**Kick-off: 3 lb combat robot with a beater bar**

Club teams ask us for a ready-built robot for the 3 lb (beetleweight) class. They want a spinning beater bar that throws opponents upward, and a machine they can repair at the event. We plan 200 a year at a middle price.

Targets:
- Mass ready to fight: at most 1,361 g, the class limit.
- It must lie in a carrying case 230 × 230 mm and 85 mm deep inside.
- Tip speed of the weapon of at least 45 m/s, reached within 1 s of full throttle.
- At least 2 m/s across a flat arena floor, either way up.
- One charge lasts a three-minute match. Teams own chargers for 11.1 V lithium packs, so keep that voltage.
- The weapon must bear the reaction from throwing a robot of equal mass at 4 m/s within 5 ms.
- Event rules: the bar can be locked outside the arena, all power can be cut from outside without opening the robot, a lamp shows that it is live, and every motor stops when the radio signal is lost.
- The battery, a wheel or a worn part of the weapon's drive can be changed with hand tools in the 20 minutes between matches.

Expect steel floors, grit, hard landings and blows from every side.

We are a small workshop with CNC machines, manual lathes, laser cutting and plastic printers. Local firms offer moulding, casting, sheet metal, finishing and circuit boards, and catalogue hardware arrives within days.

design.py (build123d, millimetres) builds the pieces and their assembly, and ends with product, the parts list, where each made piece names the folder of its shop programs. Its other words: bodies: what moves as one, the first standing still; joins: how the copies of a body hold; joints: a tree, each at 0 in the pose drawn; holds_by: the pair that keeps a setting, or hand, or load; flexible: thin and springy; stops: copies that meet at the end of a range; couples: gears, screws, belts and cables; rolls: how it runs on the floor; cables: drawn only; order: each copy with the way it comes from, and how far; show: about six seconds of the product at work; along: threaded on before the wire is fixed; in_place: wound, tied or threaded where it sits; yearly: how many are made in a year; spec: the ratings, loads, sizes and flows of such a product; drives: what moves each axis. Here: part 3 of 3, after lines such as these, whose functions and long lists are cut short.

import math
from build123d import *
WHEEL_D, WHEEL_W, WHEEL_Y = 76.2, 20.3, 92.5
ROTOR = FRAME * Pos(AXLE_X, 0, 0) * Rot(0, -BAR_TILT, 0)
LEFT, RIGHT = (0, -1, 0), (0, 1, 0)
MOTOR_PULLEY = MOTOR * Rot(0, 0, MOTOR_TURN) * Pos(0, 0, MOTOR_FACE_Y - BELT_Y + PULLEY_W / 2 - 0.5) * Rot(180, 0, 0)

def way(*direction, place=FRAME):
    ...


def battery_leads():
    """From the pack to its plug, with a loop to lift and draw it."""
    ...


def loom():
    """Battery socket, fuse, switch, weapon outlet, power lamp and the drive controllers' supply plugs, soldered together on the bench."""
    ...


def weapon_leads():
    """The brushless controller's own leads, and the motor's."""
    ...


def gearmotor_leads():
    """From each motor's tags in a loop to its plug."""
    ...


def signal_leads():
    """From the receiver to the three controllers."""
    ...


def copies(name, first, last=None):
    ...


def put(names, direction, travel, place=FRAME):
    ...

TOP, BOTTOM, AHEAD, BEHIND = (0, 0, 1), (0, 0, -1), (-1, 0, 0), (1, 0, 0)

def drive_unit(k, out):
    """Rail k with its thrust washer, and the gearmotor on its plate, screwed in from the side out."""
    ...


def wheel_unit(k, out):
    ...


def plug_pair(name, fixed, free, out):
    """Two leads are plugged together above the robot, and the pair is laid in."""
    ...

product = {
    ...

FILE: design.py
    # Rail 11.1 V, 50 A for the 0.7 s of a spin-up with both wheels stalled, 15 A on average: the 3S pack (65 A) through the XT60 pair,
    #   plus through the 40 A fuse and the screw switch, to the weapon outlet, whose cups also feed the drives and, by 20 AWG, the power lamp (10 mA); 14 AWG (55 A).
    #   Weapon motor, 40 A at most: from the brushless controller by three 16 AWG phases and the MR60 pair; that from the outlet by 14 AWG.
    #   Gearmotors, 4.9 A stalled, 10 nF across each: from a drive controller each (30 A transistors behind a 7 A fuse); 20 AWG and a VH plug in and out.
    #   A drive controller reads its shunt: it gives up to 5 A for 2 s, then holds the motor, rated 1.3 A, to 1.5 A until that has cooled.
    #   The 40 A fuse clears a short in any of these leads within 0.1 s, at half of the heat that 20 AWG bears.
    # Rail 5 V, 90 mA: the drive controllers' regulators feed the receiver through their three-core leads.
    # A match takes 0.74 of the pack's 1 Ah: 10 A for the beater's air and belt losses, twelve spin-ups, and 1.4 A for each wheel.
    # Stop: when the radio pulse is lost the weapon controller cuts its motor and the bridges brake theirs; the switch cuts everything.
    #   No controller cuts out at low voltage: a spin-up pulls a half-charged pack to 9.3 V, and the regulators work down to 7 V.
    #   The drive controllers' firmware is loaded at their UPDI pad and is no part of this design.
    # The pack has no protection board; it is charged out of the robot after each match, by its balance lead. No encoders or fans.
    "cables": [*battery_leads(), *loom(), *weapon_leads(), *gearmotor_leads(), *signal_leads()],
    "order": [
        {"put": ["Front wall-1"]},
        {"group": "weapon drive", "steps": [
            {"put": ["Motor mount-1"]},
            put(["Weapon motor stator-1", "Weapon motor rotor-1"], RIGHT, 30),
            put(copies("Motor screw", 4), LEFT, 15)]},
        put("Belt shim-1", BEHIND, 10),
        put("@weapon drive", BEHIND, 20),
        put(copies("Mount screw", 2), AHEAD, 25),
        drive_unit(2, RIGHT),
        put("@rail 2", RIGHT, 20),
        put([*copies("Frame screw", 3, 4), "Middle screw-2"], RIGHT, 30),
        put("Axle-1", RIGHT, 170),
        {"group": "rotor", "steps": [
            {"put": ["Beater bar-1"]},
            put(["Bearing cup-1", "Bearing needles-1"], LEFT, 15),
            put(["Bearing cup-2", "Bearing needles-2"], RIGHT, 12),
            put("Thrust ring-2", RIGHT, 10),
            *[put(copies(name, first, first + 3), out, 25, ROTOR) for first, out in ((1, TOP), (5, BOTTOM)) for name in ("Lock washer", "Tooth")],
            {"group": "pulley", "steps": [{"put": ["Beater pulley-1"]}, put("Inner flange-1", RIGHT, 10)]},
            put("@pulley", LEFT, 10)]},
        put("@rotor", LEFT, 160),  # onto the axle, which carries it from here on
        {"put": ["Belt-1"], "in_place": "threaded"},  # through the window and sideways onto the beater's pulley, which has no outer flange yet
        put("Motor pulley-1", LEFT, 15),  # into the belt's loop and onto its shaft
        put("Set screw-3", BEHIND, 12, MOTOR_PULLEY),
        put("Outer flange-1", LEFT, 40),
        put(copies("Pulley screw", 2), LEFT, 30),
        put("Thrust ring-1", LEFT, 30),
        drive_unit(1, LEFT),
        put("@rail 1", LEFT, 60),
        put([*copies("Frame screw", 2), "Middle screw-1"], LEFT, 30),
        put("Axle nut-1", LEFT, 15),  # set by gauge, not by torque: run up until a 0.5 feeler drags between a thrust ring and its washer
        {"group": "rear wall", "steps": [
            {"put": ["Rear wall-1"]},
            put(copies("Switch nut", 2), AHEAD, 20),
            put(["Switch body-1", "Switch screw-1"], TOP, 40),
            put(copies("Switch bolt", 2), TOP, 25),
            put("Power lamp-1", AHEAD, 15),
            {"put": ["Battery liner-1"], "path": [way(3, 0, 0), way(0, 0, 45)]},
            {"put": ["Battery liner-2"], "path": [way(-6, 0, 0), way(0, 0, 45)]},
            put("Battery buffer-1", RIGHT, 10),
            put("Battery buffer-2", LEFT, 10)]},
        put("@rear wall", BEHIND, 45),
        put(copies("Frame screw", 5, 8), BEHIND, 30),
        {"group": "base", "steps": [
            {"put": ["Base plate-1"]},
            put(copies("Tape pad", 6) + copies("Battery pad", 2), TOP, 10),
            *[{"group": f"controller {k}", "steps": [{"put": [f"Drive controller-{k}"]}, put([f"Drive socket-{k}", f"Supply socket-{k}"], TOP, 10)]} for k in (1, 2)],
            *[put(f"@controller {k}", TOP, 15) for k in (1, 2)],
            put(["Weapon controller-1", "Receiver-1"], TOP, 15)]},
        put("@base", BOTTOM, 30),
        put(copies("Cover screw", 13, 24), BOTTOM, 12),
        put(copies("Servo plug", 3) + copies("Drive plug", 2) + copies("Supply plug", 2), TOP, 50),
        *plug_pair("fuse", "Fuse holder-1", "Fuse-1", TOP),
        *plug_pair("phases", "Phase socket-1", "Phase plug-1", RIGHT),
        *plug_pair("weapon supply", "Weapon outlet-1", "Weapon inlet-1", AHEAD),
        *wheel_unit(1, LEFT),
        *wheel_unit(2, RIGHT),
        put(["Battery-1", "Balance plug-1"], TOP, 50),
        *plug_pair("battery lead", "Battery socket-1", "Battery plug-1", LEFT),
        {"group": "lid", "steps": [{"put": ["Lid-1"]}, put(copies("Battery pad", 3, 5), BOTTOM, 15), put("Battery guard-1", BOTTOM, 15)]},
        put("@lid", TOP, 20),
        put(copies("Cover screw", 12), TOP, 12),
    ],
    "show": [
        {"move": {"beater": 360}, "seconds": 1.5},
        {"move": {"beater": 1440, "roll": 160}, "seconds": 2, "steady": True},
        {"move": {"beater": 2880, "roll": 0}, "seconds": 2.5, "steady": True},
    ],
    "spec": {"grams": 1361, "volts": 11.1, "run_hours": 0.05, "size": [None, 2 * WHEEL_Y + WHEEL_W, WHEEL_D],
             "loads": [{"on": "Beater bar-1", "newtons": 1100, "way": BOTTOM},
                       {"joint": "beater", "newton_metres": 0.26}, {"joint": "left wheel", "newton_metres": 0.172}, {"joint": "right wheel", "newton_metres": 0.172}]},
}
